We need an infrared remote-controlled dancing toy robot for children of six and up: a small humanoid that glides, turns and seems to step to its own stored music, with a lit face and chest. The child poses its head and arms before the dance, and the pose must last. It plays on smooth, hard indoor floors, not on carpet.

We are a toy maker with our own tool shop and hand-assembly lines. Tooling can be spread over a large run, but a robot must go together with hand tools and without individual adjustment. It ships in our existing window-box tray. Cells come from any supermarket, and parents change them. Robot and handset must pass EN 71-1 and EN IEC 62115; cells may come out only with a tool, and the fasteners of their covers must stay with the toy.

| Need | Target or limit |
|---|---|
| Volume | 200,000 a year |
| Robot in tray, arms hanging | at most 250 high, 210 wide, 95 mm deep |
| Robot and handset with cells | at most 550 g |
| Robot supply | 4.5 V, 2.2 W in play, 2 h on a set of cells |
| Speed, fresh cells | at least 0.15 m/s |
| Visible step | each foot at least 10 mm ahead of and behind the body |
| Slope, facing uphill, any pose | stays upright at 7° |
| Drop on a hard floor | 850 mm |
| Push by a child on any hand or foot | 10 N |
| Handset | nine commands, 3 m range from in front; at most 140 x 65 x 30 mm |
| Cost ex works, without cells and box | at most €7.50 |

The designer's answer:

**What the dance asks for**

The robot must steer, glide and seem to step. I budget 350 g for it with its cells, so it weighs 3.4 N. Its worst loads come from children: 10 N on a foot, 84 mm below the hip, bends the hip with 0.84 N·m. A fall from 850 mm brings 0.35 × 9.81 × 0.85 = 2.9 J.

| Way to move | Result |
|---|---|
| Servo legs | On one foot, a hip holds 3.4 N × 35 mm = 0.12 N·m. Several servos and their control don't suit the cost limit |
| One motor with cranked feet | Cheap, but it can't steer both ways |
| Driven wheels under rigid legs | Glides and turns, but never steps |
| **A driven wheel in each shoe, legs swinging freely** | Two motors give all three movements |

I take the last. Wheels running together make it glide; wheels running in turn make the legs stride. The child poses head and arms, so they need no motors.

**Cells, and where they fit**

2.2 W at 4.5 V is 0.49 A, or 0.98 Ah in two hours. AA alkaline cells should give about 1.5 Ah at this draw, AAA cells less than half of that. Three C cells would add some 130 g and take the set from 441 to about 570 g, over the limit. So it is three AA cells.

Side by side they need a bay of 55 x 44.4 mm. The chest is 71 mm wide and takes it; the 36 mm pelvis can't. The price is 69 g carried high.

**A gearbox that stays above the floor**

A 130-size motor gives 0.6 mN·m at 8,000 rpm. With a 22 mm tyre, 50:1 gives 160 rpm and 0.18 m/s. Two stages would need a wheel of about 57 teeth, 29 mm across at module 0.5, on an axle only 11 mm above the floor. Three stages, 8:30, 8:30 and 9:32, keep the largest wheel at 16.8 mm, 0.3 mm above its trough.

All drive shafts lie at one height. They drop into open seats in the sole, and the shoe closes them. The motor lies across the shoe.

**Legs that stride while the body stays upright**

Hip and ankle are 73 mm apart. A link of the same length runs 21 mm behind them, so thigh, link, shoe and pelvis form a parallelogram, which keeps the body upright to within its play. A swing of ±10° moves the foot 73 × sin 10° = 12.7 mm each way.

The body wants to fall to the end of that swing. About 210 g sits above the hips, which asks for 2.06 N × 12.7 mm = 26 mN·m at the stop. A torsion spring of 0.9 mm wire in each hip gives an estimated 17 mN·m at centre and 25 at the stop.

| Axis | Needs | Gets |
|---|---|---|
| Drive wheel | about 0.38 N at the shoe to start a stride (estimate): 4.2 mN·m | 0.6 × 50 × 0.7 = 21 mN·m |
| Hips, both | 26 mN·m at the stop | about 50 mN·m from two springs |
| Shoulder | 20 g arm, under 0.196 N × 103 mm = 20 mN·m | about 200 mN·m friction (estimate) |
| Neck | friction only | the same ring |

The wheels carry about two thirds of the weight, 1.1 N each. At a friction of 0.8 a tyre slips at about 10 mN·m, before the motor stalls.

One wheel driving alone also tries to turn the robot. Tyred idlers under the toes resist that with their side grip.

**Hips that survive a child**

Each leg turns on a 10 mm pivot whose plate is wedged between the torso halves. One 5 x 50 mm steel pin reaches from one pivot into the other. At 0.84 N·m it sees 32 × 840 / (π × 5³) = 68 MPa. The pivots are glass-filled nylon, since they also carry the stop and link pegs.

**Shoulders and neck**

Each is a flanged 14 mm peg in a split bore. A 1.5 mm rubber ring, squeezed to about 1.2 mm, holds the pose. At the backward stop, 10 N on the fingertip puts 10 × 103 / 9.65 = 107 N on the arm's lug, about 20 MPa.

**Keeping it from tipping back**

The drive axle lies 22 mm behind the ankles. A ramped skid, 13.3 mm behind the axle and 1.1 mm above the floor, catches the robot after about 5° of rocking.

**Pieces and processes**

At 200,000 a year, moulding repays its tools, and it puts bosses, bearings and seats into the shells. Main walls are 1.5 mm with draft.

| Pieces | Material | Process and what it asks |
|---|---|---|
| Shells, shoes, soles, doors, clamp, drive wheels | ABS | Injection moulding; torso, head and arms part in the plane of the neck and shoulder axes |
| Gears, idlers, links, hip keepers | acetal | Injection moulding; gates of the large gears sunk in their faces |
| Hip pivots | PA6-GF30 | Injection moulding; tapered journals |
| Visor, chest lens | PS | Injection moulding; flutes inside spread the light |
| Belt window | PC | Injection moulding in a grade that passes infrared |
| Tyres | TPE | Injection moulding; grooves strip off the core |
| Key mat | silicone | Pressed over carbon pills |
| Cell contacts | nickel-plated DC01 steel | Stamping from 0.3 mm strip |
| Hip springs | stainless spring steel 301 | Wire bending |
| Cell springs | spring steel, nickel plated | Coiling |
| Drive axles | C10C steel | Cut from wire, knurled; the knurl isn't drawn |
| Boards | FR4 | Etched, parts placed |

Bought parts include motors, pins, rubber rings, speaker, switch, lamps, receiver, plugs and 41 tapping screws, all with a 2.3 mm thread.

**Leads and protection**

The main board stands on posts in front of the cell bay with its six sockets facing forward. Each motor's two leads run through an open channel in the hip pivot and down the leg. Two more go up the hollow neck. The arms carry none.

Each motor has a resettable fuse that trips at 0.5 A, under its 0.7 A stall. A rib before each plus contact keeps a reversed cell from touching.

The handset has nine rubber keys, two AA cells and an infrared emitter. The receiver sits behind the belt window, facing forward.

**Assembly and service**

1. Motor, gears, axle and idler drop into the sole; the shoe, carrying the link, closes it.
2. The motor's plug goes through the thigh's hub before the pivot fills it. Spring, shoe and keeper follow, and the leg closes.
3. The torso back lies open. Contacts go into the cell bay from behind; speaker, switch and board go in from the front, then head, arms and legs.
4. The plugs go in, and the chest closes on six screws. Its leads lie in loops, so it can stand 45 mm off for repair.
5. Cells go in from behind. The door screw's plain waist keeps it in the door.

**Check against the brief**

| Target | Verdict |
|---|---|
| 200,000 a year | Moulded and stamped parts suit it; line rate to be tested |
| Tray | Met: about 225 high, 191 wide, 86 mm deep, against 250, 210 and 95 |
| 550 g | Met by estimate: 350 + 45 + 46 = 441 g |
| 4.5 V | Met: three cells in series |
| 2.2 W, 2 h | To be tested; two motors at 0.5 W out and half efficiency, plus 0.2 W, make 2.2 W |
| 0.15 m/s | Not shown yet: 0.18 m/s at rated motor speed, but the motor is rated for 3 to 6 V and its speed isn't tied to one voltage; the maker must give the speed at 4.5 V |
| 10 mm step | To be tested; the hips allow 12.7 mm each way, and a leg leaves its centre at about 0.38 N, under the 0.45 N at which the robot pivots with both arms back |
| 7° slope | To be tested; estimated limit 7.9° with both arms fully back |
| 850 mm drop | To be tested |
| 10 N push | To be tested; the arm's forward stop lands on a corner of its lug, so stress is higher there and must be worked out before release |
| Handset size | Met: 124 x 58 x 26 mm over the keys, against 140 x 65 x 30 |
| Nine commands | Met: nine keys |
| Stored music, lit face and chest | Speaker and both lamps are drawn; the boards' own parts, such as the voice chip and fuses, aren't in the model yet |
| Hand tools, no adjustment | Nothing is made to be adjusted; a trial build must show that the press fits go together by hand |
| 3 m range | To be tested |
| Lasting pose | To be tested; the rings' friction is estimated at ten times an arm's moment |
| EN 71-1, EN IEC 62115 | To be tested; each cell door opens only with a screwdriver and keeps its screw |
| €7.50 | Not costed; two motors in place of servo legs and one screw thread serve it, but parts, tools and labour must be priced before release |

The weakest point is the stride. The idlers hold the robot straight to about 0.6 N, but with both arms back only to about 0.45 N. Hip springs of 1 mm wire, with 26 mN·m at centre, would hold a leg there up to about 0.5 N, so the robot would pivot instead of stepping. Wire of 0.9 mm takes (26 − 17) / 73 mm = 0.12 N off that, and a leg leaves its centre at about 0.38 N. From there it needs less, since the sinking body helps: the springs' share falls from 17 / 73 = 0.23 N to (50 − 26) / (2 × 73) = 0.16 N at the stop. The margin is small, and on a dusty floor the robot may still pivot, in other poses too. Softer hips also give way sooner on a slope and at starts. The 7° slope asks for 2.06 N × sin 7° × 73 mm = 18 mN·m and a start at 0.15 g for 23, against 34 from both springs at centre. Before release the robot must be seen to stride with both arms back, start upright and stand on the 7° slope. If it pivots or tips, the drive axles must move farther back, which helps against both. Play in hips and links leaves the body about 1.5° of pitch. There is no brake or encoder, so moves are timed and will drift.

design.py (build123d, millimetres) builds the pieces and their assembly, and ends with product, the parts list, where each made piece names the folder of its shop programs. Its other words: bodies: what moves as one, the first standing still; joins: how the copies of a body hold; joints: a tree, each at 0 in the pose drawn; holds_by: the pair that keeps a setting, or hand, or load; loose: taken away before the rest moves; stops: copies that meet at the end of a range; loops: pins that close a linkage; couples: gears, screws, belts and cables; rolls: how it runs on the floor; springs: their two ends; cables: drawn only; order: each copy with the way it comes from, and how far; show: about six seconds of the product at work; along: threaded on before the wire is fixed; yearly: how many are made in a year; spec: the ratings, loads, sizes and flows of such a product; drives: what moves each axis. Part 1 of 3:

FILE: design.py
import math
from bisect import bisect
from functools import cache
from itertools import accumulate

from build123d import *


# The robot faces -y and stands on z = 0. Handed pieces are drawn for its left side, +x.
# Outlines are (a, b) points in a parting plane. Rows of a sculpted skin are (b, a from, a to, height, fullness).

# ---------------------------------------------------------------- mouldings and screws
WALL = 1.5
DRAFT = 1.5
SHUT_DRAFT = 3  # where steel shuts on steel
SCREW_D, SCREW_L, SCREW_HEAD_D = 2.3, 8, 4.4  # pan-head tapping screw
FLANGE_HEAD_D, FLANGE_HEAD_T = 6.5, 0.6  # the same screw with a washer head
DOOR_SCREW_L, WAIST_D, WAIST_L = 10, 1.7, 4.4  # the same thread under a plain waist
PILOT_D, CLEAR_D, BOSS_D, WELL_D = 1.9, 2.6, 5, 4.9
WELL_WALL, WELL_FLOOR, SPIGOT = 1.2, 1.4, 1  # each boss enters its well's socket by SPIGOT

# ---------------------------------------------------------------- axes
NECK_Z, NECK_RANGE = 165.2, (-30, 30)
SHOULDER_X, SHOULDER_Z, SHOULDER_RANGE = 35.8, 159, (-45, 120)
HIP_Z, HIP_SWING = 84, 10
AXLE_Z = 11  # ankle, motor, gear pins and drive axle
LINK_Y = 21  # the parallel link behind the thigh keeps the body upright on the shoe

# ---------------------------------------------------------------- neck and shoulder pegs
PEG_D, PEG_BORE, PEG_PLAY, PEG_LENGTH = 14, 5.6, 0.25, 4.5
FLANGE_D, FLANGE_T = 16.4, 2.6
LUG_R, STOP_T, NECK_STOP_X = 10.8, 3.2, 7
RING_BORE, RING_CORD = 11.5, 1.5  # O-ring 11.5 x 1.5, fitted dry
GROOVE_D, GROOVE_W, GROOVE_AT = 11.8, 2, 2.3

# ---------------------------------------------------------------- head: z, half width, front, back, fullness
FACE = [(NECK_Z, 10.5, 21, 10.5, 0.6), (170.5, 17.3, 24, 16.5, 0.63), (175, 20.6, 26, 20, 0.7), (182, 22, 27.3, 22, 0.78),
        (192, 22.5, 28, 23.5, 0.8), (208, 21.5, 26, 22.5, 0.72)]
HELMET = [(190, 24.5, 31, 26.5, 0.78), (203, 25.2, 31, 26.5, 0.74), (208, 25, 29.5, 25.5, 0.68), (214, 21.5, 25.5, 22, 0.62),
          (219, 15.5, 19.5, 16.5, 0.6), (222, 9, 12, 10, 0.58), (223, 4.5, 6, 5, 0.58)]
FACE_PROW = 0.28
BROW = [(0, 192.3), (17.5, 199.2), (29, 204.5), (29, 230)]
NAPE = [(0, 199), (29, 204.5), (29, 230)]
CREST = [(0, 193.5), (8.3, 197), (9.3, 207), (14, 219), (14, 229)]
CREST_TAIL = [(8, 203), (14, 219), (14, 229)]
CREST_FIELD = [(0, 204.5), (5.3, 206.7), (7.3, 214), (10.7, 221), (10.7, 231)]
CREST_H, CREST_FIELD_H = 1.7, 2.3
DOT_D, DOT_DEPTH, CREST_DOT_Z, ABS_DOT_Z = 2.6, 0.35, 211.5, 116  # dimples in the crest and in the plate over the belt
VISOR = [(0, 179.2), (10.8, 182), (15.3, 187.3), (16.8, 190.5), (17.2, 198.2), (0, 191.5)]
VISOR_LAND = 13.8  # its flange ends square this far ahead of the parting
CHEEKS = [(0, 166.6), (12, 171.2), (17.5, 177), (18.3, 187.5), (11.5, 180.9), (0, 178)]
MOUTH = [(0, 170), (10, 173.5), (10.5, 179.7), (0, 177.1)]
EAR_Z, EAR_D, EAR_X, EAR_CAP_D, EAR_CAP_X = 189.5, 27, 27.5, 16, 29.7
HEAD_SCREWS = [(-13.5, 206.5), (13.5, 206.5)]
HEAD_LAMP_Z, HEAD_TIE_Z = 188, 168.5

# ---------------------------------------------------------------- torso: z, half width, front, back, fullness
CHEST = [(97.5, 26, 18.8, 20.6, 0.7), (108, 29.7, 20, 23, 0.7), (116, 29.9, 20.5, 24, 0.72), (121, 30.7, 21, 24.5, 0.74),
         (127, 34, 22, 25, 0.8), (134, 35.3, 22.5, 25, 0.84), (149, 35.5, 22, 25, 0.86), (162, 35.3, 19, 22.5, 0.86),
         (169, 34.8, 14, 16, 0.86), (172.3, 32.8, 8.5, 9, 0.86)]
SHIELD = [(117, 38, 26, 25, 0.8), (131, 38, 27.5, 25, 0.84), (148, 38, 26, 25, 0.88), (160, 38, 23.5, 25, 0.88),
          (169, 37, 18, 20, 0.88), (173.5, 36, 12, 13, 0.88), (175.4, 35, 6, 6, 0.88)]
SHIELD_FOOT = [(7, 120.5), (17, 126), (26, 140), (30.8, 158), (31.8, 179)]
SHIELD_TOP = [(5.5, 126.5), (13.5, 130), (20.5, 141.5), (25.5, 158), (27.5, 179)]
NECKLINE = [(4.5, 158.5), (6.2, 155.3), (13, 159.5), (19.5, 165), (24.3, 172), (24.5, 183)]
THROAT = [(12, NECK_Z - 0.4), (18.7, 169.7), (22.5, 174.5), (22.5, 181)]
LENS = [(4, 130), (11, 132), (15.5, 137.5), (18, 155), (15.6, 157.8), (10, 153.3), (4, 151.2)]
BELT = [(78, 33.8, 25, 25.5, 0.72), (114, 33.8, 25, 25.5, 0.72)]
BELT_BAND = [(0, 81), (12, 87.8), (37, 104), (37, 111.3), (13, 102), (0, 100.5)]
PELVIS = [(66, 24, 17, 21, 0.8), (80, 24, 20, 24, 0.8), (104, 24, 18, 20, 0.8)]
PELVIS_X = 17.9
PELVIS_SIDE = [(4, 70.8), (11, 71.8), (PELVIS_X, 74), (PELVIS_X, 101)]
BUCKLE = [(65, 19, 14, 12, 0.8), (71, 19, 21.5, 15, 0.8), (80, 19, 26.5, 15, 0.8), (91, 19, 28.3, 15, 0.8), (101, 19, 27.7, 15, 0.8),
          (113, 19, 22, 15, 0.8)]
BUCKLE_FOOT = [(7, 68.5), (11.5, 87), (12.2, 94), (14, 99.5), (11, 107), (6.3, 110)]
BUCKLE_TOP = [(5, 69.5), (8.8, 87), (9.2, 94), (10, 99.5), (8, 105.5), (4.8, 108.5)]
BELT_WINDOW = [(3, 82), (6.3, 88), (6.7, 97), (5, 101.3)]
PLATE_H = 0.8
ABS_PLATE = [(6.5, 106), (6.5, 112), (10.5, 114), (10.5, 118.5), (7.5, 121.8)]
RIB_PLATE = [(23, 128), (38, 119.5), (38, 127), (25, 132.8)]
WAIST_RIBS = [[(12.5, 114), (33, 116.5), (33, 118.5), (12.5, 117)], [(12.5, 106), (32.5, 112), (32.5, 114), (12.5, 109.5)]]
BACK_PANEL = [(4, 71.4), (10.5, 72.3), (17.5, 74.8), (17.5, 93), (29.2, 103), (30.4, 113), (30.4, 163.5)]
BACK_Y = 27.5
TORSO_SCREWS = [(s * x, z) for x, z in ((5, 75.9), (21.9, 117.7), (21.9, 157.5)) for s in (-1, 1)]
CHEST_LAMP_Z, CHEST_LAMP_Y, RECEIVER_Z, RECEIVER_Y = 143, -15.5, 92, -20.5
SPEAKER_Z, SPEAKER_D, SPEAKER_T = 94, 27, 5
SOUND_SLOTS = [(-7, 10), (-3.5, 16), (0, 19), (3.5, 16), (7, 10)]  # height above the speaker's centre and length
SWITCH_AT, SWITCH_SIZE = (-20, 109.4), (12.7, 6.7, 6.4)
SWITCH_TRAVEL, SWITCH_KNOB, SWITCH_PITCH = 2.2, 3.9, 4.7
CLAMP_SCREW = (-16, 100)
BOARD_Z, BOARD_Y, BOARD_W, BOARD_H, BOARD_T = 132, 2.3, 35, 45, 1.2
BOARD_HOLES, BOARD_HOLE_D = [(-13.5, 13), (13.5, -18.5)], 2.7  # in the board's frame, whose x points right and y down

# ---------------------------------------------------------------- keyed plugs and sockets, JST PH
PH_PITCH, PH_END, PH_FRONT, PH_BACK, PH_H, PH_WALL, PH_FLOOR, PH_MATED, PH_GRIP = 2, 1.95, 2.8, 1.7, 6, 0.5, 1.2, 8, 0.015
SOCKETS = {"left motor": (2, (-8.3, 19.3), 0), "right motor": (2, (6.3, 19.3), 0), "head lamp": (2, (-10, -19), 0),  # poles, pin 1 and angle
           "chest lamp": (2, (13.85, -10.5), 90), "receiver": (3, (13.85, -3), 90), "supply": (4, (-13.85, -0.5), -90)}
HANDSET_SOCKET = (2, (1, 72.3), 180)

# ---------------------------------------------------------------- cell bays: IEC LR6 (AA) cells, 14.5 at most by 49.2 to 50.5, with a pip 1 high at least
CELL_D, CELL_L, CELL_PITCH = 14.3, 50.3, 14.8
BAY_L, BAY_DEPTH, BAY_Z = 55, 15.2, 137.6
DOOR_T, DOOR_GAP, DOOR_SCREW, TAB_W, TAB_L = 1.5, 0.25, 3.7, 5, 1.3
STRIP_T, CONTACT_W, CONTACT_H, CONTACT_CORNER, CONTACT_LEDGE = 0.3, 13.3, 12, 0.5, 1.25
CONTACT_POST_T = 1.2  # the posts and dividers that hold the contacts stay behind the guard
TAG_W, TAG_L, TAG_HOLE_D = 3, 5.8, 1.2
TAG_HOLE_AT = 1.3 - TAG_L - CONTACT_H / 2
BARB = [(0, 5), (0.25, 4), (0.25, 3.7), (0, 3.7)]  # out from a contact's edge, and away from its middle
DIMPLE_D, DIMPLE_H, COLLAR_BORE, COLLAR_H = 3, 0.7, 4.3, 0.6  # a dimple for plus, a collar for the spring at minus
COIL_D, COIL_WIRE, COIL_TURNS, COIL_FREE_L = 5.6, 0.5, 2.5, 7
COIL_L = BAY_L - 2 * STRIP_T - DIMPLE_H - CELL_L
GUARD = (0.4, 1.4, 3.9)  # from and to, off the plus contact, and height: the pip passes over it, a reversed cell's flat end doesn't

# ---------------------------------------------------------------- arm
WRIST, ARM_TILT = (75, 86), 14  # the forearm's rows run up from the wrist, leaning in by ARM_TILT
PAULDRON = [(SHOULDER_X, 134.3, 171.5, 15.5, 0.72), (45, 133.5, 175.5, 17.5, 0.7), (55, 135, 177, 18, 0.68), (63, 139, 175, 16.5, 0.66),
            (69, 143, 168, 13, 0.62), (73, 146, 160, 8.5, 0.6), (74.5, 148, 155, 4.5, 0.6)]
ARCH = [(45.5, 128), (47.8, 141), (52, 152), (58.5, 156.7), (63, 152.5), (70.5, 149.5), (80, 149.5), (80, 128)]
STRIPE = [(37, 160.6), (47.5, 160.8), (49, 159.3), (59.5, 163.3), (69.5, 178), (62.5, 181), (54, 167), (47, 163.9), (37, 163.7)]
PAULDRON_PANEL = [(37, 158.6), (46, 158.6), (46.8, 156), (42, 148.5), (37, 146.5)]
PAULDRON_RIM = [(59, 159.5), (66, 157.8), (77, 154), (77, 148), (59, 148)]
ARM = [(5, -20, 18, 16, 0.66), (20, -20.6, 16.5, 16.3, 0.66), (31, -18.4, 12.5, 14.5, 0.64), (38, -16.2, 9, 12.5, 0.62),
       (45, -13.5, 7.3, 11, 0.6), (53, -12, 6, 10.5, 0.6), (63, -14, 6.7, 11.3, 0.6), (78, -12, 8, 11.5, 0.6)]
CUFF = [(0, -18.3, 19.8, 16.3, 0.68), (9.5, -21.6, 21.9, 18.3, 0.68)]
FIN = [(5, 2, 20.3, 13.6, 0.68), (19, 3, 20.2, 13, 0.7), (26, 5, 19.6, 11.8, 0.72), (30, 6, 17.5, 10, 0.72)]
FIN_PLATE = [(4.5, 8), (12.5, 8), (11.5, 17.5), (5.5, 17)]
ELBOW_PLATE = [(-12, 39), (-9.5, 33.5), (-5, 31.3), (0.5, 32.3), (4.3, 36), (5.5, 43.5), (-3, 40.5)]
ELBOW_SPUR = [(4, 38), (8, 28.5), (17, 28.5), (7.7, 54), (4.7, 52)]
FIST = [(-30.5, -3, 3, 5, 0.6), (-28.5, -7, 7.5, 8.5, 0.62), (-22, -12.3, 14, 11.5, 0.66), (-15.5, -15, 17, 13, 0.7),
        (-8, -17.2, 17.7, 13.5, 0.72), (5, -15.2, 16.9, 13, 0.72)]
CLAW_GAP = [(-3.8, -9), (-0.7, -9), (0.3, -15.5), (-3.8, -22.5), (-4.6, -27), (-2, -36), (-24, -30), (-20, -19), (-10.5, -21.8), (-6.5, -20.6), (-4.6, -16.3)]
KNUCKLE_PLATE = [(13.5, -10.5), (21, -11.5), (21, -5.5), (13.5, -6.3)]
FINGER_LINES = [[(-20, -13.3), (-3, -13.3), (-3, -12.5), (-20, -12.5)], [(-2, -17), (17, -23), (17, -22.1), (-2, -16.1)]]
ARM_SCREWS = [(50, 166), (65, 107), (84, 79)]
ARM_PAD, RIB_T = (39.2, 147), 1.15  # x and lowest z of the thick wall behind the peg
ARM_RIBS = [((37, 165), (67, 145.3)), ((67, 147), (48, 129)), ((48, 132), (80, 117.2)), ((37, 153), (69, 134.4)), ((69, 136), (50, 116))]

# ---------------------------------------------------------------- leg: z, front, back, inner side, outer side, fullness
LEG_X = 30.5
LEG = [(3, -32, 30, 23, 31.7, 0.73), (14, -32, 30, 22.8, 30, 0.73), (19, -31, 29.5, 22.5, 28.8, 0.73), (24, -27.5, 28.5, 22, 27.3, 0.73),
       (30, -24, 27, 21.3, 24.8, 0.74), (38, -20, 23.5, 19.5, 20.5, 0.74), (46, -18, 19, 17.5, 16, 0.74),
       (54, -15.5, 15.5, 13.5, 12.3, 0.76), (58, -14.5, 14.5, 11, 10.9, 0.8), (63, -14.5, 14.5, 11, 10.9, 0.8),
       (68, -15, 15, 11.7, 11.6, 0.84), (76, -15.7, 15.7, 11.8, 12.4, 0.84), (84, -16, 16, 11.8, 12.8, 0.84),
       (89, -15, 15, 11.7, 11, 0.84), (93, -12, 12, 9.5, 7.5, 0.8), (95.5, -8, 8, 5.5, 4.5, 0.7), (96.4, -4.5, 4.5, 2.8, 2.6, 0.66)]
HEM = [(-42, -2), (42, -2), (42, 30.5), (19, 30.5), (5, 6.3), (-6, 6.3), (-21, 13.8), (-31, 19.8), (-42, 24)]
KNEE_Z, KNEE_D, KNEE_INNER, KNEE_OUTER, KNEE_GROOVE_PITCH = 60, 13.5, 16, 14, 2.2
KNEE_CAP = [(0, 47.5), (7, 47.8), (9.3, 49.5), (6, 64.7), (0, 65)]
KNEE_PLATE = [(0, 37.3), (4, 37.5), (5.5, 47), (3.8, 54.1), (0, 54.3)]
KNEE_ROOM = [(0, 39), (2.4, 39.2), (4, 49), (4.3, 63), (0, 63.3)]
TOE_PLATE = [(0, 12), (12, 12.4), (9.5, 28.5), (8, 30.4), (0, 30.7)]
SHIN_BLADE = [(-3, 8.5), (3, 8.5), (9, 25), (5, 49), (-3, 49), (-8, 25)]
CALF = [(-26, 46), (-19.5, 40), (-14, 34), (-5, 30.5), (5, 30), (15, 33), (30, 42), (30, 52.5), (-26, 52.5)]  # this armour laps over the boot
CALF_H = 0.7
BOOT_LINE = [(-32, 27), (-22, 21.5), (-8, 19), (16, 19)]
THIGH_LINE_Z, THIGH_PANEL_Z, THIGH_PANEL_X = 73.5, 76.5, 2.8
LEG_SCREWS = [(-20.5, 26), (-3, 47), (12.5, 35), (10.6, 73.2)]  # the lowest shows
LINK_NOTCH = [(17.3, 24), (36, 24), (36, 51.5), (13.5, 51.5), (17.3, 40)]  # where the link enters the calf
ANKLE_D, ANKLE_PLAY, ANKLE_INNER, ANKLE_OUTER = 5, 0.12, 14, 53.6  # peg and the x of its two tips
ANKLE_BOSS_D, ANKLE_FACES, ANKLE_FLOAT = 8.4, (10, 58.3), 0.25  # the shoe's bosses lie between the pegs' shoulders

# ---------------------------------------------------------------- hip
PIVOT_D, PIVOT_END, HUB_D, HUB_PAD, PLAY = 10, 35.7, 14, (27, 21.7), 0.14  # the pad's diameter and x
HIP_PIN_D, HIP_PIN_L, SLEEVE_D = 5, 50, 8.2  # one steel pin runs through both pivots
JOURNAL_DRAFT, CORE_DRAFT = 1.2, 0.6
HIP_FLANGE_X, HIP_FLANGE_T, HIP_FLANGE_LAP, HIP_PAD_X = 15.25, 1.3, 2, 18.4
HIP_PAD, HIP_PAD_DRAFT = (-6.5, 25, 6.5), 2.2  # y from, y to, half height at the parting
CHANNEL_R, CHANNEL_W = 3.7, 2.4  # the motor's leads lie in this open channel
STOP_Y, STOP_D, STOP_END = 10.3, 4.6, 23
LINK_X, LINK_T, LINK_W, LINK_EYE_D, LINK_PEG_D, LINK_BOSS_D, LINK_PIN_D, LINK_PIN_L = 23.2, 3.4, 6, 8.6, 5, 7.5, 4, 2.7
LINK_END = LINK_X + LINK_T + 0.2
KEEPER_D, KEEPER_T, KEEPER_KEY_W, KEEPER_KEY_H, KEEPER_KEY_R = 12.6, 2, 1.6, 1.1, 3
KEEPER_POST_R, KEEPER_POST_D, KEEPER_POST_ANGLE = 8.1, 1.6, 70  # from the vertical
LEG_TIE = (36.5, -8.5, 73)  # on the motor's leads
SPRING_X, SPRING_R, SPRING_WIRE, SPRING_PITCH, SPRING_TURNS, SPRING_LEG = 26.7, 7.9, 0.9, 1.1, 2, 19
SPRING_PEG_R, SPRING_PEG_D, SPRING_LUG_R, SPRING_RAMP = 14, 3.4, 17.5, 5

# ---------------------------------------------------------------- shoe: y, half width, height, fullness
SHOE_X, SOLE_Z, SOLE_T = 34.5, 2, 1.4
SLIPPER = [(-50, 6, 2.8, 0.6), (-48.5, 12, 5.6, 0.62), (-45, 17.5, 7.9, 0.64), (-39, 22, 9, 0.66), (-30, 23.7, 9.2, 0.68),
           (-10, 23.7, 7.3, 0.7), (16, 23.7, 7, 0.7), (26, 21.5, 6.5, 0.7), (32, 17, 6, 0.7)]
HUMP_X, HUMP_Y, HUMP_Z = (12.2, 55.2), (-20, 35.8), 24.5
SKID_Y, SKID_Z, SKID_W = (34.3, 35.3), 1.1, 8  # a ramped skid under the heel's edge, against tipping back
TROUGH_Z, RAMP = 1.3, 60  # underside of the trough for the gears
SHOE_SCREWS = [(47.3, -14.4), (25, 30)]
PLUG_WINDOW = (5.4, 6.8)  # the motor's plug passes through it

# ---------------------------------------------------------------- shoe drive
MODULE, SHIFT, CENTRE_PLAY, BACKLASH = 0.5, 0.35, 0.02, 0.04
STAGES = [(8, 30), (8, 30), (9, 32)]  # pinion and wheel, from the motor down: 50 to 1
AXLE_Y, IDLER_Y = 22, -37
SHAFT_Y = list(accumulate((MODULE * sum(s) / 2 + CENTRE_PLAY for s in STAGES[::-1]), lambda y, step: y - step, initial=AXLE_Y))[::-1]
MOTOR_Y = SHAFT_Y[0]
MOTOR_X, MOTOR_L, MOTOR_D, MOTOR_FLATS, MOTOR_BOSS = 41.2, 25, 20.1, 15.1, 6.15  # 130-size can; x of its front face
MOTOR_TAGS, MOTOR_TAG_PITCH, MOTOR_TAG_H = 22.5, 3, 1.2  # solder tags, behind the front face
SHAFT_D, SEAT_D, PIN_SEAT_D, PRESS_D, PIN_L, AXLE_L, LEAD_IN = 2, 2.1, 2.02, 1.94, 10, 22, 0.4
GEAR_X, GEAR_T, GEAR_STEP, GEAR_ROOM, PIN_X, GATE_SINK = 43.9, 1.9, 2.45, 7.2, 42.4, 0.6
GATE_RING = (2.4, 5.6)  # radii of the recess in which each wheel's gate lies
WHEEL_X, WHEEL_W, WHEEL_BORE, TYRE_D, RIM_D, TYRE_BORE = 36.8, 8, 1.97, 22, 18, 17.6
IDLER_D, IDLER_W, IDLER_RIM_D, IDLER_TYRE_W = 9, 6, 6, 5.4  # its tyre keeps the shoe from slewing, so that the legs stride
TOE_SCREW, TOE_SCREW_L, TOE_PILOT_L = (26, IDLER_Y), 6, 5.2  # a short screw keeps the low toe shut on the idler's pin
SOLE_FIXINGS = [*SHOE_SCREWS, TOE_SCREW]

# ---------------------------------------------------------------- handset, standing on its lower end
HANDSET_X, HANDSET_Y = 135, -10
HANDSET = [(18, 0), (23.5, 7), (23.7, 33), (21.5, 40), (22, 55), (27.7, 68), (29, 80), (28.5, 113), (25, 120), (17, 124)]
HANDSET_FRONT, HANDSET_BACK, HANDSET_BEVEL, LIP_H = 6, 19, 3, 1  # depths
PANEL = [(13, 4.5), (17, 9), (12, 22), (12, 56), (19, 69), (19, 85), (17, 88), (16.8, 113), (14.5, 118.5), (12.5, 116.3)]
PANEL_DEPTH = 0.6
SPINE = [(10, 3.5), (8.5, 14), (4.5, 24), (4.5, 40), (5.5, 42), (5, 47)]
PANEL_BARS = [(35, 12.3), (42.5, 12.3), (50, 12.3)]  # z and half length
SIDE_PAD = [(19.5, 89), (22.5, 81), (25, 86), (24.7, 108), (20, 113)]
SIDE_CHANNEL = [(22, 77.5), (23.8, 75), (23, 69.5), (17, 57.5), (16.2, 53), (14.8, 56.5), (21, 69)]
GRIPS = [(17.5, 19), (17, 26), (16.3, 33)]
KEY_Z, KEY_D, KEY_GAP, KEY_TOP = 91.5, 9.2, 0.3, 7
ARROW_KEY = [(-6, 7), (-4, 6.5), (0, 7.5), (4, 6.5), (6, 7), (6, 15), (-6, 15)]  # about the centre key, four times round
UPPER_KEY = [(5.5, 113), (5.5, 109.8), (11.5, 104), (14.8, 104.5), (14.8, 113)]
LOWER_KEY = [(4.5, 69.5), (14.7, 69.5), (14.7, 78.3), (11.8, 78.3), (4.5, 72.5)]
KEY_PADS = [(0, KEY_Z), (0, 102.7), (0, 80.3), (-11.2, KEY_Z), (11.2, KEY_Z), (-11.3, 109.7), (11.3, 109.7), (-11, 73), (11, 73)]
INDICATOR_Z, EMITTER_Z = 113.4, 119
KEYBOARD_W, KEYBOARD_Z, KEYBOARD_Y, MAT_T = 35, (66.5, 118.5), -1.45, 1
KEYBOARD_PINS, KEYBOARD_PIN_D = [(-14, 82), (14, 100.7)], 2
KEYBOARD_POSTS = [(x, z) for x in (-14.5, 14.5) for z in (69.5, 91.5, 115.5)]
KEY_STROKE, PILL_D, PILL_T = 0.8, 4, 0.5
WEB_OUTSIDE, WEB_INSIDE = [(0.9, 1.1), (2.1, 0)], [(-0.5, 0.8), (0.45, 0.8), (1.7, -0.35)]  # over the board, and out from the key
VENT_W, VENT_DEPTH, VENT_PITCH, VENT_DRAFT = 1.2, 0.3, 12, 15  # air channels in the mat's underside
HANDSET_BAY_Z = 36.3
HANDSET_SCREWS = [(s * x, z) for x, z in ((19.3, 13), (22.5, 100)) for s in (-1, 1)]


# ================================================================ sculpting
def tan(degrees):
    return math.tan(math.radians(degrees))


def both_sides(points):
    """An outline from its +a half."""
    return [*points, *((-a, b) for a, b in points[::-1] if a)]


def flipped(points):
    return [(-a, b) for a, b in points]


def oblong(a0, a1, b0, b1):
    return [(a0, b0), (a1, b0), (a1, b1), (a0, b1)]


def band(start, end, width):
    """A straight strip between two points."""
    return turned(oblong(0, math.dist(start, end), -width / 2, width / 2), math.degrees(math.atan2(end[1] - start[1], end[0] - start[0])), start)


def turned(points, degrees, about=(0, 0)):
    c, s = math.cos(math.radians(degrees)), math.sin(math.radians(degrees))
    return [(about[0] + a * c - b * s, about[1] + a * s + b * c) for a, b in points]


def through(rows):
    """The sizes at any b, on curves that pass through the rows and never overshoot them."""
    marks = [row[0] for row in rows]
    rates = [[(v - u) / (q[0] - p[0]) for u, v in zip(p[1:], q[1:])] for p, q in zip(rows, rows[1:])]
    slopes = [rates[0], *([2 * u * v / (u + v) if u * v > 0 else 0 for u, v in zip(p, q)] for p, q in zip(rates, rates[1:])), rates[-1]]

    def sizes(b):
        k = min(max(bisect(marks, b) - 1, 0), len(rows) - 2)
        h = marks[k + 1] - marks[k]
        t = (b - marks[k]) / h
        return [(1 + 2 * t) * (1 - t) ** 2 * u + t * (1 - t) ** 2 * h * p + t * t * (3 - 2 * t) * v + t * t * (t - 1) * h * q
                for u, v, p, q in zip(rows[k][1:], rows[k + 1][1:], slopes[k], slopes[k + 1])]

    return sizes


def inset(rows, wall):
    """Rows at even steps along the outline, moved inward by wall (outward if it is negative)."""
    sizes, first, last = through(rows), rows[0][0], rows[-1][0]
    pick = min if wall > 0 else max

    def row(b):
        ring = [(sizes(b + wall * math.sin(t)), wall * math.cos(t)) for t in (k * math.pi / 40 for k in range(-20, 21))
                if first - 1e-6 <= b + wall * math.sin(t) <= last + 1e-6]
        return (b, -pick(-s[0] - w for s, w in ring), pick(s[1] - w for s, w in ring), max(pick(s[2] - w for s, w in ring), 0.6),
                sizes(min(max(b, first), last))[3])

    fine = [row(first + wall + (last - first - 2 * wall) * k / 200) for k in range(201)]
    run = [0, *accumulate(math.hypot(q[0] - p[0], max(abs(v - u) for u, v in zip(p[1:4], q[1:4]))) for p, q in zip(fine, fine[1:]))]
    count = 2 if len(rows) == 2 else min(max(round(run[-1] / 4.5), 3 * len(rows) // 2), 26)
    even = through([(s, r[0]) for s, r in zip(run, fine)])
    return [row(even(run[-1] * k / (count - 1))[0]) for k in range(count)]


class Half:
    """One side of a parting plane: a and b run in the plane, and the height d along the mould's pull."""

    def __init__(self, plane, side=1):
        self.plane, self.side = plane, side
        self.pull = plane.z_dir * side

    def at(self, a, b, d=0.0):
        return self.plane.from_local_coords((a, b, self.side * d))

    def level(self, d):
        return self.plane.offset(self.side * d)

    def skin(self, rows, wall=0.0, prow=0.0):
        """A smooth, drafted body through the rows; with wall, the room inside it. It starts a little under the parting."""
        under = 1 + max(row[3] for row in rows) / 50 + wall / 5
        rows, wires = inset(rows, wall), []
        for k, (b, a0, a1, high, full) in enumerate(rows):
            before, after = rows[max(k - 1, 0)], rows[min(k + 1, len(rows) - 1)]
            lean = tan(DRAFT) * min(math.hypot(1, max(abs(after[i] - before[i]) for i in (1, 2)) / (after[0] - before[0])), 3)
            tilt = tan(DRAFT) * (1 - 2 * (b - rows[0][0]) / (rows[-1][0] - rows[0][0]))
            mid, half = (a0 + a1) / 2, (a1 - a0) / 2
            knee = full * (high - prow * half + under) - under
            poles = [(half + lean * under, -under), (half - lean * knee, knee), (full * (half - lean * high), high - prow * full * half), (0, high)]
            right, left = ([self.at(mid + s * a, b + tilt * d, d) for a, d in poles] for s in (1, -1))
            wires.append(Wire([Edge.make_bezier(*right), Edge.make_bezier(*left[::-1]), Edge.make_line(left[0], right[0])]))
        return Solid.make_loft(wires)

    def wire(self, outline, d, grow=0.0, r=0.0):
        """The outline at height d, grown all round, with corners of radius r."""
        points = [Vector(a, b) for a, b in outline]
        if sum(p.cross(q).Z for p, q in zip(points, points[1:] + points[:1])) < 0:
            points.reverse()
        corners = []
        for before, p, after in zip(points[-1:] + points, points, points[1:] + points[:1]):
            u, v = (p - before).normalized(), (after - p).normalized()
            bend = math.atan2(u.cross(v).Z, u.dot(v))
            out = Vector(u.Y + v.Y, -u.X - v.X).normalized()
            tip, slope = p + out * (grow / math.cos(bend / 2)), abs(math.tan(bend / 2))
            if not r or abs(bend) < 0.05:
                corners.append([tip])
                continue
            way = math.copysign(1, bend)
            radius = max(min(r, 0.45 * min((p - before).length, (after - p).length) / slope) + way * grow, 0.2)
            corners.append([tip - u * radius * slope, tip - out * way * radius * (1 / math.cos(bend / 2) - 1), tip + v * radius * slope])
        corners, edges = [[self.at(p.X, p.Y, d) for p in corner] for corner in corners], []
        for corner, following in zip(corners, corners[1:] + corners[:1]):
            edges += [Edge.make_three_point_arc(*corner)] if len(corner) > 1 else []
            edges.append(Edge.make_line(corner[-1], following[0]))
        return Wire(edges)

    def loft(self, levels, r=0.0):
        """A body through (outline, height, growth) levels."""
        return Solid.make_loft([self.wire(*level, r) for level in levels], ruled=True)

    def prism(self, outline, d0=-3, d1=40, grow=0.0, r=0.0, draft=DRAFT, true_at=0.0):
        """An outline drawn out along the pull. It narrows with the height, or widens if the draft is negative."""
        return self.loft([(outline, d, grow - (d - true_at) * tan(draft)) for d in (d0, d1)], r)

    def pin(self, a, b, d0, d1, diameter, draft=0.0):
        """A round pin of this diameter at d0 that widens toward d1 by the draft."""
        base, length = Plane(self.at(a, b, d0), z_dir=self.pull * math.copysign(1, d1 - d0)), abs(d1 - d0)
        if not draft:
            return Solid.make_cylinder(diameter / 2, length, base)
        return Solid.make_cone(diameter / 2, diameter / 2 + length * tan(draft), length, base)

    def rib(self, outline, top, root=40, r=0.0):
        """A rib or pad inside a shell, true at its free edge."""
        return self.prism(outline, top, root, r=r, draft=-0.75, true_at=top)

    def lying(self, profile, plane):
        """A turned shape whose axis, the plane's normal, lies in the parting."""
        return revolved(profile, Plane(plane.origin, x_dir=-self.pull, z_dir=plane.z_dir))

    def below(self, d=0.0):
        return self.prism(oblong(-300, 300, -300, 300), d - 60, d, draft=0)


FRONT, BACK = Half(Plane.XZ), Half(Plane.XZ, -1)
OUTER, INNER = Half(Plane.YZ.offset(LEG_X)), Half(Plane.YZ.offset(LEG_X), -1)
UP, DOWN = Half(Plane.XY.offset(SOLE_Z + SOLE_T)), Half(Plane.XY.offset(SOLE_Z + SOLE_T), -1)


def centred(rows, half):
    """Rows of a head or torso body for its front or back half."""
    return [(z, -w, w, front if half is FRONT else back, full) for z, w, front, back, full in rows]


def raised(body, prisms):
    """The parts of a slightly larger skin that stand as plates."""
    return [solid for prism in prisms for solid in (body & prism).solids()]


def sunk(body, prisms):
    """What lines and fields cut away, down to a slightly smaller skin."""
    return [solid for prism in prisms for solid in (prism - body).solids()]


def revolved(profile, plane):
    """A turned shape from (radius, height) points about the plane's normal."""
    with BuildPart() as turned_shape:
        with BuildSketch(Plane(plane.origin, plane.x_dir, plane.x_dir.cross(plane.z_dir))):
            Polygon(*profile, align=None)
        revolve(axis=Axis(plane.origin, plane.z_dir))
    return turned_shape.part


# ================================================================ features that the shells share
def bosses(half, places, meet=-SPIGOT):
    """Screw bosses that rise from the shell to the height meet."""
    return [half.pin(a, b, meet, 40, BOSS_D, 0.75) for a, b in places]


def pilots(half, places, shell, meet=-SPIGOT, deepest=18):
    """Their pilot holes, cored down to the wall."""
    holes = []
    for a, b in places:
        skin = min(max((p - half.at(a, b)).dot(half.pull) for p, _ in shell.find_intersection_points(Axis(half.at(a + da, b + db), half.pull)))
                   for da, db in ((0.7, 0.6), (-0.7, 0.6), (0.7, -0.6), (-0.7, -0.6)))
        holes.append(half.pin(a, b, meet - 1, min(round(skin - WALL, 1), meet + deepest), PILOT_D + 0.02, -0.5))
    return holes


def wells(half, places, start=0.0):
    """The tubes in which the screws' heads sink."""
    return [half.pin(a, b, start, 40, WELL_D + 2 * WELL_WALL, 0.75) for a, b in places]


def well_holes(half, places, meet=SPIGOT):
    """For each screw: the socket for the boss, the hole for the shank and the well for the head."""
    seat = meet + WELL_FLOOR
    profile = [(0, meet - SPIGOT - 0.5), (BOSS_D / 2 + 0.3, meet - SPIGOT - 0.5), (BOSS_D / 2 + 0.05, meet), (CLEAR_D / 2, meet),
               (CLEAR_D / 2, seat), (WELL_D / 2, seat), (WELL_D / 2 + 40 * tan(0.75), seat + 40), (0, seat + 40)]
    return [revolved(profile, Plane(half.at(a, b), z_dir=half.pull)) for a, b in places]


def screws(half, places, seat=SPIGOT + WELL_FLOOR):
    """Where the screws of these wells lie."""
    return [Plane(half.at(a, b, seat), z_dir=half.pull).location for a, b in places]


NECK = Plane((0, 0, NECK_Z), x_dir=(1, 0, 0), z_dir=(0, 0, -1))
SHOULDER, RIGHT_SHOULDER = (Plane((s * SHOULDER_X, 0, SHOULDER_Z), x_dir=(0, 0, 1), z_dir=(-s, 0, 0)) for s in (1, -1))
# Stop lugs, in their pegs' planes. A flank lies flat on its stop at each end of the neck's range, and at the end of the arm's backward swing.
NECK_LUG = both_sides(turned([(NECK_STOP_X, 2), (NECK_STOP_X, LUG_R)], NECK_RANGE[1]))
ARM_LUG = [(0, 0), *turned([(0, -2 * LUG_R)], -SHOULDER_RANGE[0]), (2 * LUG_R, 4)]


def peg(half, plane, lug):
    """The flanged peg of neck and shoulders, with the groove for its friction ring. The front half has the stop lug."""
    r, groove, end = PEG_D / 2, GROOVE_D / 2, PEG_LENGTH + FLANGE_T
    with BuildPart() as stub:
        add(half.lying([(0, -1), (r, -1), (r, GROOVE_AT - GROOVE_W / 2), (groove, GROOVE_AT - GROOVE_W / 2 + 0.05),
                        (groove, GROOVE_AT + GROOVE_W / 2 - 0.05), (r, GROOVE_AT + GROOVE_W / 2), (r, PEG_LENGTH),
                        (LUG_R, PEG_LENGTH + 0.12), (LUG_R, end - 0.16), (1.5, end), (0, end)], plane))
        with BuildSketch(plane.offset(PEG_LENGTH - 0.5)):
            Circle(LUG_R + 1)
            Circle(FLANGE_D / 2, mode=Mode.SUBTRACT)
            if half is FRONT:
                Polygon(*lug, align=None, mode=Mode.SUBTRACT)
        extrude(amount=FLANGE_T + 1, mode=Mode.SUBTRACT)
    return stub.part


def peg_bore(half, plane):
    """Cores a peg out; in the neck it is the way for the visor lamp's leads."""
    return half.lying([(0, -4.5), (PEG_BORE / 2, -4), (PEG_BORE / 2, PEG_LENGTH + FLANGE_T + 0.3), (0, PEG_LENGTH + FLANGE_T + 0.6)], plane)


def peg_seat(half, plane):
    r = (PEG_D + PEG_PLAY) / 2
    return half.lying([(0, -2), (r, -1.5), (r, PEG_LENGTH + 0.5), (0, PEG_LENGTH + 0.5)], plane)


def window(outline, r, height, grow=0.0):
    """The opening for a lens in a front shell, true at this height."""
    return FRONT.prism(both_sides(outline), height - 16, height + 6, grow, r, SHUT_DRAFT, height)


# ================================================================ head
def ear(half, side, wall):
    r, cap = EAR_D / 2 - wall, EAR_CAP_D / 2 - wall / 2
    with BuildPart() as disc:
        with BuildSketch(Plane.XZ):
            with BuildLine():
                Polyline((EAR_CAP_X - wall, 0), (12 + wall, 0), (12 + wall, r), (EAR_X - 4.5, r))
                rim = RadiusArc((EAR_X - 4.5, r), (EAR_X - 0.8 - wall, r - 3 + wall), 4 - wall)
                Polyline(rim @ 1, (EAR_X - wall, cap + 0.4), (EAR_X + 0.7 - wall, cap))
                RadiusArc((EAR_X + 0.7 - wall, cap), (EAR_CAP_X - wall, 0), 30)
            make_face()
        revolve(axis=Axis.X)
    return Plane((0, 0, EAR_Z), x_dir=(side, 0, 0), z_dir=-half.pull) * disc.part


def head_bodies(half, wall):
    """Face, helmet, crest and ears as one body; with wall, the room inside."""
    prow, helmet = FACE_PROW * (half is FRONT), centred(HELMET, half)
    brim, crest = (BROW, CREST) if half is FRONT else (NAPE, CREST_TAIL)
    with BuildPart() as head:
        add(half.skin(helmet, wall, prow * 0.8))
        add(half.prism(both_sides(brim), grow=-wall, true_at=20), mode=Mode.INTERSECT)
        add(raised(half.skin(helmet, wall - CREST_H, prow * 0.8), [half.prism(both_sides(crest), -3.5, grow=-wall, true_at=20)]))
        add(half.skin(centred(FACE, half), wall, prow))
        add([ear(half, side, wall) for side in (1, -1)])
    return head.part


def visor_window(grow=0.0):
    return window(VISOR, 0.6, 24, grow)


def make_head_front():
    face = centred(FACE, FRONT)
    outside = head_bodies(FRONT, 0)
    with BuildPart() as room:
        add(head_bodies(FRONT, WALL))
        add(bosses(FRONT, HEAD_SCREWS), mode=Mode.SUBTRACT)
    with BuildPart() as shell:
        add(outside)
        add(raised(FRONT.skin(centred(HELMET, FRONT), -CREST_FIELD_H, FACE_PROW * 0.8), [FRONT.prism(both_sides(CREST_FIELD), true_at=20)]))
        add(sunk(FRONT.skin(centred(HELMET, FRONT), DOT_DEPTH - CREST_FIELD_H, FACE_PROW * 0.8), [FRONT.pin(0, CREST_DOT_Z, 25, 35, DOT_D, DRAFT)]), mode=Mode.SUBTRACT)
        add(raised(FRONT.skin(face, -0.9, FACE_PROW), [FRONT.prism(both_sides(CHEEKS), true_at=22)]))
        add(raised(FRONT.skin(face, -1.8, FACE_PROW), [FRONT.prism(both_sides(MOUTH), true_at=22)]))
        add(peg(FRONT, NECK, NECK_LUG))
        add(FRONT.below(), mode=Mode.SUBTRACT)
        add(room.part, mode=Mode.SUBTRACT)
        add([visor_window(), peg_bore(FRONT, NECK)], mode=Mode.SUBTRACT)
        add([FRONT.pin(a, b, -SPIGOT, 0, BOSS_D) for a, b in HEAD_SCREWS])
        add(pilots(FRONT, HEAD_SCREWS, outside), mode=Mode.SUBTRACT)
    return shell.part


def make_head_back():
    with BuildPart() as room:
        add(head_bodies(BACK, WALL))
        add(wells(BACK, HEAD_SCREWS, -3), mode=Mode.SUBTRACT)
        add(BACK.pin(0, HEAD_LAMP_Z, -3, 40, 8, 0.75), mode=Mode.SUBTRACT)
    with BuildPart() as shell:
        add(head_bodies(BACK, 0))
        add(peg(BACK, NECK, NECK_LUG))
        add(BACK.below(), mode=Mode.SUBTRACT)
        add(room.part, mode=Mode.SUBTRACT)
        add([peg_bore(BACK, NECK), *well_holes(BACK, HEAD_SCREWS)], mode=Mode.SUBTRACT)
        # lamp post: a socket for the LED's flange and a slot for its leads
        add(BACK.pin(0, HEAD_LAMP_Z, -1, 1, 6), mode=Mode.SUBTRACT)
        add(BACK.pin(0, HEAD_LAMP_Z, 0, 21.5, 5, -0.75), mode=Mode.SUBTRACT)
        add(BACK.prism(oblong(-1.5, 1.5, HEAD_LAMP_Z - 6, HEAD_LAMP_Z), -1, 11, draft=0.75), mode=Mode.SUBTRACT)
    return shell.part


def glazing(rows, prow, outline, r, height, proud, flange=1.1):
    """A lens that fills its window and bears on the shell's inside with a flange."""
    with BuildPart() as lens:
        add(FRONT.skin(rows, -proud, prow) & window(outline, r, height, -0.1))
        add(FRONT.skin(rows, WALL + 0.05, prow) & FRONT.prism(both_sides(outline), height - 15, height + 5, flange, r, 0.75, height))
        add(FRONT.skin(rows, WALL + 1.15, prow), mode=Mode.SUBTRACT)
    return lens.part


def make_visor():
    face = centred(FACE, FRONT)
    with BuildPart() as visor:
        add(glazing(face, FACE_PROW, VISOR, 0.6, 24, -0.4))
        # flutes on the inside spread the light
        flutes = [FRONT.prism(oblong(x - 0.6, x + 0.6, 182 + abs(x) * 0.3, 189.8 + abs(x) * 0.35), 12, 32, draft=0) for x in range(-12, 13, 3)]
        add(raised(FRONT.skin(face, WALL + 0.75, FACE_PROW), flutes), mode=Mode.SUBTRACT)
        add(FRONT.below(VISOR_LAND), mode=Mode.SUBTRACT)
    return visor.part

# ================================================================ cell bays and doors
class Bay:
    """A bay for AA cells in a back shell. Toward +b the door's tabs go under the wall and its rests lie on it; its screw lies toward -b."""

    def __init__(self, plane, face, cells, across, tabs, rests):
        self.half, self.face, self.cells, self.across = Half(plane, 1 if plane.z_dir.Y > 0 else -1), face, cells, across
        self.tabs, self.rests = tabs, rests
        self.floor = face - DOOR_T - BAY_DEPTH
        self.a, self.b = (abs(v) for v in self.place(BAY_L / 2, cells * CELL_PITCH / 2))
        self.mouth = (BAY_DEPTH + DOOR_T) * tan(0.75)
        self.screw = (0, -self.b - DOOR_SCREW)
        self.rows = [(k - (cells - 1) / 2) * CELL_PITCH for k in range(cells)]

    def place(self, along, aside):
        return (along, aside) if self.across else (aside, along)

    def patch(self, along0, along1, aside0, aside1):
        return [self.place(*p) for p in oblong(along0, along1, aside0, aside1)]

    def block(self):
        """What the bay takes from the room inside the shell."""
        a = self.a + (2.7 if self.across else WALL)
        return [self.half.rib(oblong(-a, a, -self.b - WALL, self.b + 3.5), self.floor - WALL),
                self.half.pin(*self.screw, self.face - DOOR_SCREW_L - 3.5, 40, BOSS_D + 0.6, 0.75),
                self.half.rib(oblong(-4.6, 4.6, self.screw[1] - 3.6, -self.b), self.face - DOOR_T - 2.9)]

    def pocket(self):
        half, seat = self.half, self.face - DOOR_T
        with BuildPart() as pocket:
            add(half.rib(oblong(-self.a, self.a, -self.b, self.b), self.floor))
            add(half.rib(oblong(-3.4, 3.4, self.screw[1] - 3.1, -self.b + 1), seat - 1.6, r=1.5))
            add(half.pin(*self.screw, seat, self.face - DOOR_SCREW_L - 2.7, PILOT_D + 0.02, -0.5))
            add(half.pin(*self.screw, self.face - 1.7 - WAIST_L, seat, CLEAR_D))
            add([half.rib(oblong(a - TAB_W / 2 - 0.3, a + TAB_W / 2 + 0.3, self.b - 1, self.b + TAB_L + DOOR_GAP), seat) for a in self.rests])
            for k in range(self.cells + 1):
                edge, stop, divider = (k - self.cells / 2) * CELL_PITCH, BAY_L / 2 - STRIP_T - 0.02, (CELL_PITCH - CONTACT_W) / 2 - 0.15
                # the contacts stand on ledges, posts between the cells hold them against the wall, and their barbs bite into the dividers
                for end in (-1, 1):
                    bridged = 0 < k < self.cells and end == -(-1) ** k
                    posts = [(self.patch(end * stop, end * (stop - CONTACT_POST_T), edge - 1.7, edge + 1.7), 1.5),
                             (self.patch(end * (stop + 1), end * (stop - 0.5), edge - 1.7, edge + 1.7), 0)]
                    posts += [(self.patch(end * (stop + 1), end * (stop - CONTACT_POST_T), edge - divider, edge + divider), 2.8)] * (not bridged)
                    add([half.prism(post, self.floor - 1, self.floor + CONTACT_LEDGE + height, draft=0) for post, height in posts], mode=Mode.SUBTRACT)
            for k, row in enumerate(self.rows):
                near, far = ((-1) ** k * (BAY_L / 2 - STRIP_T - off) for off in GUARD[:2])
                guard, top = self.patch(near, far, row - CELL_PITCH / 2 + 1.2, row + CELL_PITCH / 2 - 1.2), self.floor + GUARD[2]
                add(half.prism(guard, self.floor - 1, top, draft=0.6, true_at=top), mode=Mode.SUBTRACT)
        return pocket.part

    def openings(self):
        """Slots for the door's tabs and the contacts' tags; the core forms them."""
        half = self.half
        tabs = [half.prism(oblong(a - TAB_W / 2 - 0.3, a + TAB_W / 2 + 0.3, self.b, self.b + self.mouth + TAB_L + 0.2),
                           self.floor - WALL - 0.5, self.face - DOOR_T, draft=2.2, true_at=self.face - DOOR_T) for a in self.tabs]
        tags = [half.prism(self.patch(end * (BAY_L / 2 - 0.7), end * (BAY_L / 2 + 0.5), row - TAG_W / 2 - 0.2, row + TAG_W / 2 + 0.2),
                           self.floor - WALL - 0.4, self.floor + 0.2, draft=0) for end, row in self.terminals()]
        return tabs + tags

    def terminals(self):
        """End and row of the minus and the plus terminal of the cells in series."""
        return [(-1, self.rows[0]), (1 if self.cells % 2 else -1, self.rows[-1])]

    def frame(self, along, aside, way):
        """A frame at the height of the cells' axes, whose z points along the cells and whose y points out of the bay."""
        z = self.half.at(*self.place(way, 0)) - self.half.at(0, 0)
        return Plane(self.half.at(*self.place(along, aside), self.floor + CONTACT_LEDGE + CONTACT_H / 2), x_dir=self.half.pull.cross(z), z_dir=z).location

    def spring_places(self):
        return [self.frame(-(-1) ** k * (BAY_L / 2 - STRIP_T), row, (-1) ** k) for k, row in enumerate(self.rows)]

    def cell_places(self):
        return [place * Pos(0, 0, COIL_L) for place in self.spring_places()]

    def contact_places(self):
        """The minus and the plus contact."""
        return [self.frame(end * BAY_L / 2, row, -end) for end, row in self.terminals()]

    def bridge_places(self):
        """Each bridge is turned so that its collar faces the next row."""
        onward = self.half.at(*self.place(0, 1)) - self.half.at(0, 0)
        places = [self.frame((-1) ** k * BAY_L / 2, row + CELL_PITCH / 2, -(-1) ** k) for k, row in enumerate(self.rows[:-1])]
        return [place * Rot(0, 0, 180 * (Plane(place).x_dir.dot(onward) < 0)) for place in places]

    def screw_place(self):
        return screws(self.half, [self.screw], self.face - 1.7)[0]

    def door(self):
        half, seat = self.half, self.face - DOOR_T
        a, b = self.a + self.mouth - DOOR_GAP, self.b + self.mouth - DOOR_GAP
        with BuildPart() as door:
            with BuildSketch(half.level(seat)):
                RectangleRounded(2 * a, 2 * b, 0.6)
                with GridLocations(2 * a, 0, 2, 1):
                    RectangleRounded(1.4, 8, 0.5, mode=Mode.SUBTRACT)  # nail notches, in one of which the gate lies
            extrude(amount=DOOR_T, dir=half.pull)
            add(half.prism(oblong(-3.15, 3.15, self.screw[1] - 2.85, -self.b + 0.9), seat - 1.6, self.face, r=1.4, draft=0))
            add([half.prism(oblong(t - TAB_W / 2, t + TAB_W / 2, b - 1.5, b + DOOR_GAP + TAB_L), seat - 1.3, seat, draft=0) for t in self.tabs])
            add([half.prism(oblong(t - TAB_W / 2, t + TAB_W / 2, b - 1.5, self.b + TAB_L), seat, self.face, draft=0) for t in self.rests])
            # the screw's thread is wound through this hole, which then keeps it by its waist
            add([half.pin(*self.screw, seat - 2, self.face, PILOT_D), half.pin(*self.screw, self.face - 1.7, self.face + 1, 4.6)], mode=Mode.SUBTRACT)
        return door.part


ROBOT_BAY = Bay(Plane((0, 0, BAY_Z), x_dir=(1, 0, 0), z_dir=(0, -1, 0)), BACK_Y, 3, True, (-15, 15), (0,))
HANDSET_BAY = Bay(Plane((0, 0, HANDSET_BAY_Z), x_dir=(1, 0, 0), z_dir=(0, 1, 0)), HANDSET_BACK, 2, False, (0,), (-9, 9))


def make_battery_door():
    return ROBOT_BAY.door()


def make_handset_door():
    return HANDSET_BAY.door()


def contact_reach(bridge):
    return (CONTACT_W + CELL_PITCH * bridge) / 2


def contact_plate(dimple=None, collar=None):
    """A stamped plate with a dimple, a collar or both at these x. It has a solder tag unless it joins two cells, when it fits either way up."""
    bridge = None not in (dimple, collar)
    reach = contact_reach(bridge)
    with BuildPart() as plate:
        with BuildSketch():
            RectangleRounded(2 * reach, CONTACT_H, CONTACT_CORNER)
            Polygon(*both_sides([(reach + out, up) for out, up in BARB[:-1][::-1]]), align=None)
            mirror(about=Plane.XZ)
            if not bridge:
                with Locations((0, -CONTACT_H / 2)):
                    RectangleRounded(TAG_W, 2 * TAG_L, CONTACT_CORNER)
                with Locations((0, TAG_HOLE_AT)):
                    Circle(TAG_HOLE_D / 2, mode=Mode.SUBTRACT)
        extrude(amount=STRIP_T)
        if dimple is not None:
            for z, mode in ((STRIP_T, Mode.ADD), (0, Mode.SUBTRACT)):
                with Locations((dimple, 0, z)):
                    Cone(DIMPLE_D / 2 + DIMPLE_H, DIMPLE_D / 2, DIMPLE_H, align=(Align.CENTER, Align.CENTER, Align.MIN), mode=mode)
        if collar is not None:
            with Locations((collar, 0)):
                Cylinder((COLLAR_BORE + STRIP_T) / 2, STRIP_T + COLLAR_H, align=(Align.CENTER, Align.CENTER, Align.MIN))
                Cylinder(COLLAR_BORE / 2, 4, mode=Mode.SUBTRACT)
    return plate.part


def make_plus_contact():
    return contact_plate(dimple=0)


def make_minus_contact():
    return contact_plate(collar=0)


def make_bridge_contact():
    return contact_plate(-CELL_PITCH / 2, CELL_PITCH / 2)


def make_cell_spring():
    with BuildPart() as spring:
        with BuildSketch():
            Circle(COIL_D / 2)
            Circle(COIL_D / 2 - COIL_WIRE, mode=Mode.SUBTRACT)
        extrude(amount=COIL_L)
    return spring.part


# ================================================================ torso
def bevelled(foot, top, knee, height, wall):
    """A plate's outline that stands upright to the knee and leans in from there."""
    return [(both_sides(foot), -3.2, knee * tan(DRAFT) - wall), (both_sides(foot), knee - wall / 2, -wall), (both_sides(top), height - wall / 2, -wall)]


def torso_bodies(half, wall):
    """Chest, collar shield, belt, pelvis and buckle as one body; with wall, the room inside."""
    with BuildPart() as torso:
        add(half.skin(centred(SHIELD, half), wall) & half.loft(bevelled(SHIELD_FOOT, SHIELD_TOP, 19, 29, wall), r=20))
        add(half.prism(both_sides(NECKLINE), grow=wall, r=3, draft=-DRAFT, true_at=15), mode=Mode.SUBTRACT)
        add(half.skin(centred(CHEST, half), wall))
        add(half.prism(both_sides(THROAT), grow=wall, r=5, draft=-DRAFT), mode=Mode.SUBTRACT)
        add(half.skin(centred(BELT, half), wall) & half.prism(both_sides(BELT_BAND), grow=-wall, true_at=10))
        add(half.skin(centred(PELVIS, half), wall) & half.prism(both_sides(PELVIS_SIDE), grow=-wall, draft=1))
        add(half.skin(centred(BUCKLE, half), wall) & half.loft(bevelled(BUCKLE_FOOT, BUCKLE_TOP, 21, 30, wall)))
        if half is BACK:
            panel = both_sides(BACK_PANEL)
            add(half.loft([(panel, -2.7, 0.05 - wall), (panel, BACK_Y - 0.8 - wall, -0.45 - wall), (panel, BACK_Y - wall, -0.9 - wall)], r=3))
    return torso.part


def torso_plates(half):
    """Rib plates and waist ribs, which run round the sides."""
    plates = [side for plate in (RIB_PLATE, *WAIST_RIBS) for side in (plate, flipped(plate))] + [both_sides(ABS_PLATE)] * (half is FRONT)
    return raised(half.skin(centred(CHEST, half), -PLATE_H), [half.prism(plate, d1=25, draft=1, true_at=15) for plate in plates])


def bearing_pads(half):
    """Thicker walls round the neck, the shoulders and the hips."""
    x, z = SHOULDER_X - PEG_LENGTH + 0.25, NECK_Z - PEG_LENGTH + 0.25
    reach = PEG_D / 2 + 2.5
    shoulder = oblong(x, SHOULDER_X + 1, SHOULDER_Z - reach, SHOULDER_Z + reach)
    hip = oblong(HIP_FLANGE_X + 0.45, PELVIS_X + 0.3, HIP_Z - 12, HIP_Z + HIP_PAD[2] + HIP_FLANGE_LAP + 0.5)
    return [half.rib(pad, -3) for pad in (shoulder, flipped(shoulder), hip, flipped(hip), oblong(-NECK_STOP_X - STOP_T, NECK_STOP_X + STOP_T, z, NECK_Z + 1))]


def arm_stops(half, drop):
    """Ledges beside the shoulders' flanges, drop below the axis, on which the arms' lugs land."""
    ledge = oblong(SHOULDER_X - PEG_LENGTH - FLANGE_T - 0.5, SHOULDER_X, SHOULDER_Z - drop - STOP_T, SHOULDER_Z - drop)
    return [half.rib(side, beside_flange(drop)) for side in (ledge, flipped(ledge))]


def beside_flange(aside):
    """The height at which a stop, this far from a peg's axis, clears the flange."""
    return math.sqrt((FLANGE_D / 2 + 0.3) ** 2 - aside ** 2)


def torso_openings(half):
    """Half bores for neck and shoulders, and notches for the hip pivots."""
    y0, y1, high = HIP_PAD
    notch = oblong(HIP_FLANGE_X - 1.3, PELVIS_X + 1.2, HIP_Z - high - 0.03, HIP_Z + high + 0.03)
    depth = (-y0 if half is FRONT else y1) + 0.1
    return [*(peg_seat(half, plane) for plane in (NECK, SHOULDER, RIGHT_SHOULDER)),
            *(half.prism(side, -1, depth, draft=HIP_PAD_DRAFT) for side in (notch, flipped(notch)))]


def lens_window(grow=0.0):
    return window(LENS, 6, 26, grow)


def belt_window(grow=0.0):
    return window(BELT_WINDOW, 8, 28, grow)


BOARD = Plane((0, BOARD_Y, BOARD_Z), x_dir=(-1, 0, 0), z_dir=(0, -1, 0))
BOARD_SCREWS = [(-x, BOARD_Z - y) for x, y in BOARD_HOLES]  # posts bear the other two corners


def make_torso_front():
    outside = torso_bodies(FRONT, 0)
    neck_stop = oblong(NECK_STOP_X + 0.04, NECK_STOP_X + STOP_T - 0.4, NECK_Z - PEG_LENGTH - FLANGE_T, NECK_Z)
    with BuildPart() as room:
        add(torso_bodies(FRONT, WALL))
        add(bearing_pads(FRONT), mode=Mode.SUBTRACT)
        add([FRONT.rib(stop, beside_flange(NECK_STOP_X)) for stop in (neck_stop, flipped(neck_stop))], mode=Mode.SUBTRACT)
        add(arm_stops(FRONT, 0.03), mode=Mode.SUBTRACT)
        add(bosses(FRONT, TORSO_SCREWS), mode=Mode.SUBTRACT)
    with BuildPart() as shell:
        add(outside)
        add(torso_plates(FRONT))
        add(sunk(FRONT.skin(centred(CHEST, FRONT), DOT_DEPTH - PLATE_H), [FRONT.pin(0, ABS_DOT_Z, 18, 24, DOT_D, DRAFT)]), mode=Mode.SUBTRACT)
        add(FRONT.below(), mode=Mode.SUBTRACT)
        add(room.part, mode=Mode.SUBTRACT)
        add([lens_window(), belt_window(), *torso_openings(FRONT)], mode=Mode.SUBTRACT)
        add([FRONT.pin(a, b, -SPIGOT, 0, BOSS_D) for a, b in TORSO_SCREWS])
        add(pilots(FRONT, TORSO_SCREWS, outside), mode=Mode.SUBTRACT)
    return shell.part


def back_windows():
    """Sound slots and the switch's slot."""
    (x, z), inside = SWITCH_AT, BACK_Y - WALL
    slots = [oblong(-length / 2, length / 2, SPEAKER_Z + up - 0.7, SPEAKER_Z + up + 0.7) for up, length in SOUND_SLOTS]
    free = SWITCH_KNOB / 2 + 0.3
    slots.append(oblong(x - SWITCH_TRAVEL / 2 - free, x + SWITCH_TRAVEL / 2 + free, z - free, z + free))
    return [BACK.prism(slot, inside - 0.5, BACK_Y + 0.3, r=0.5, draft=SHUT_DRAFT, true_at=BACK_Y) for slot in slots]
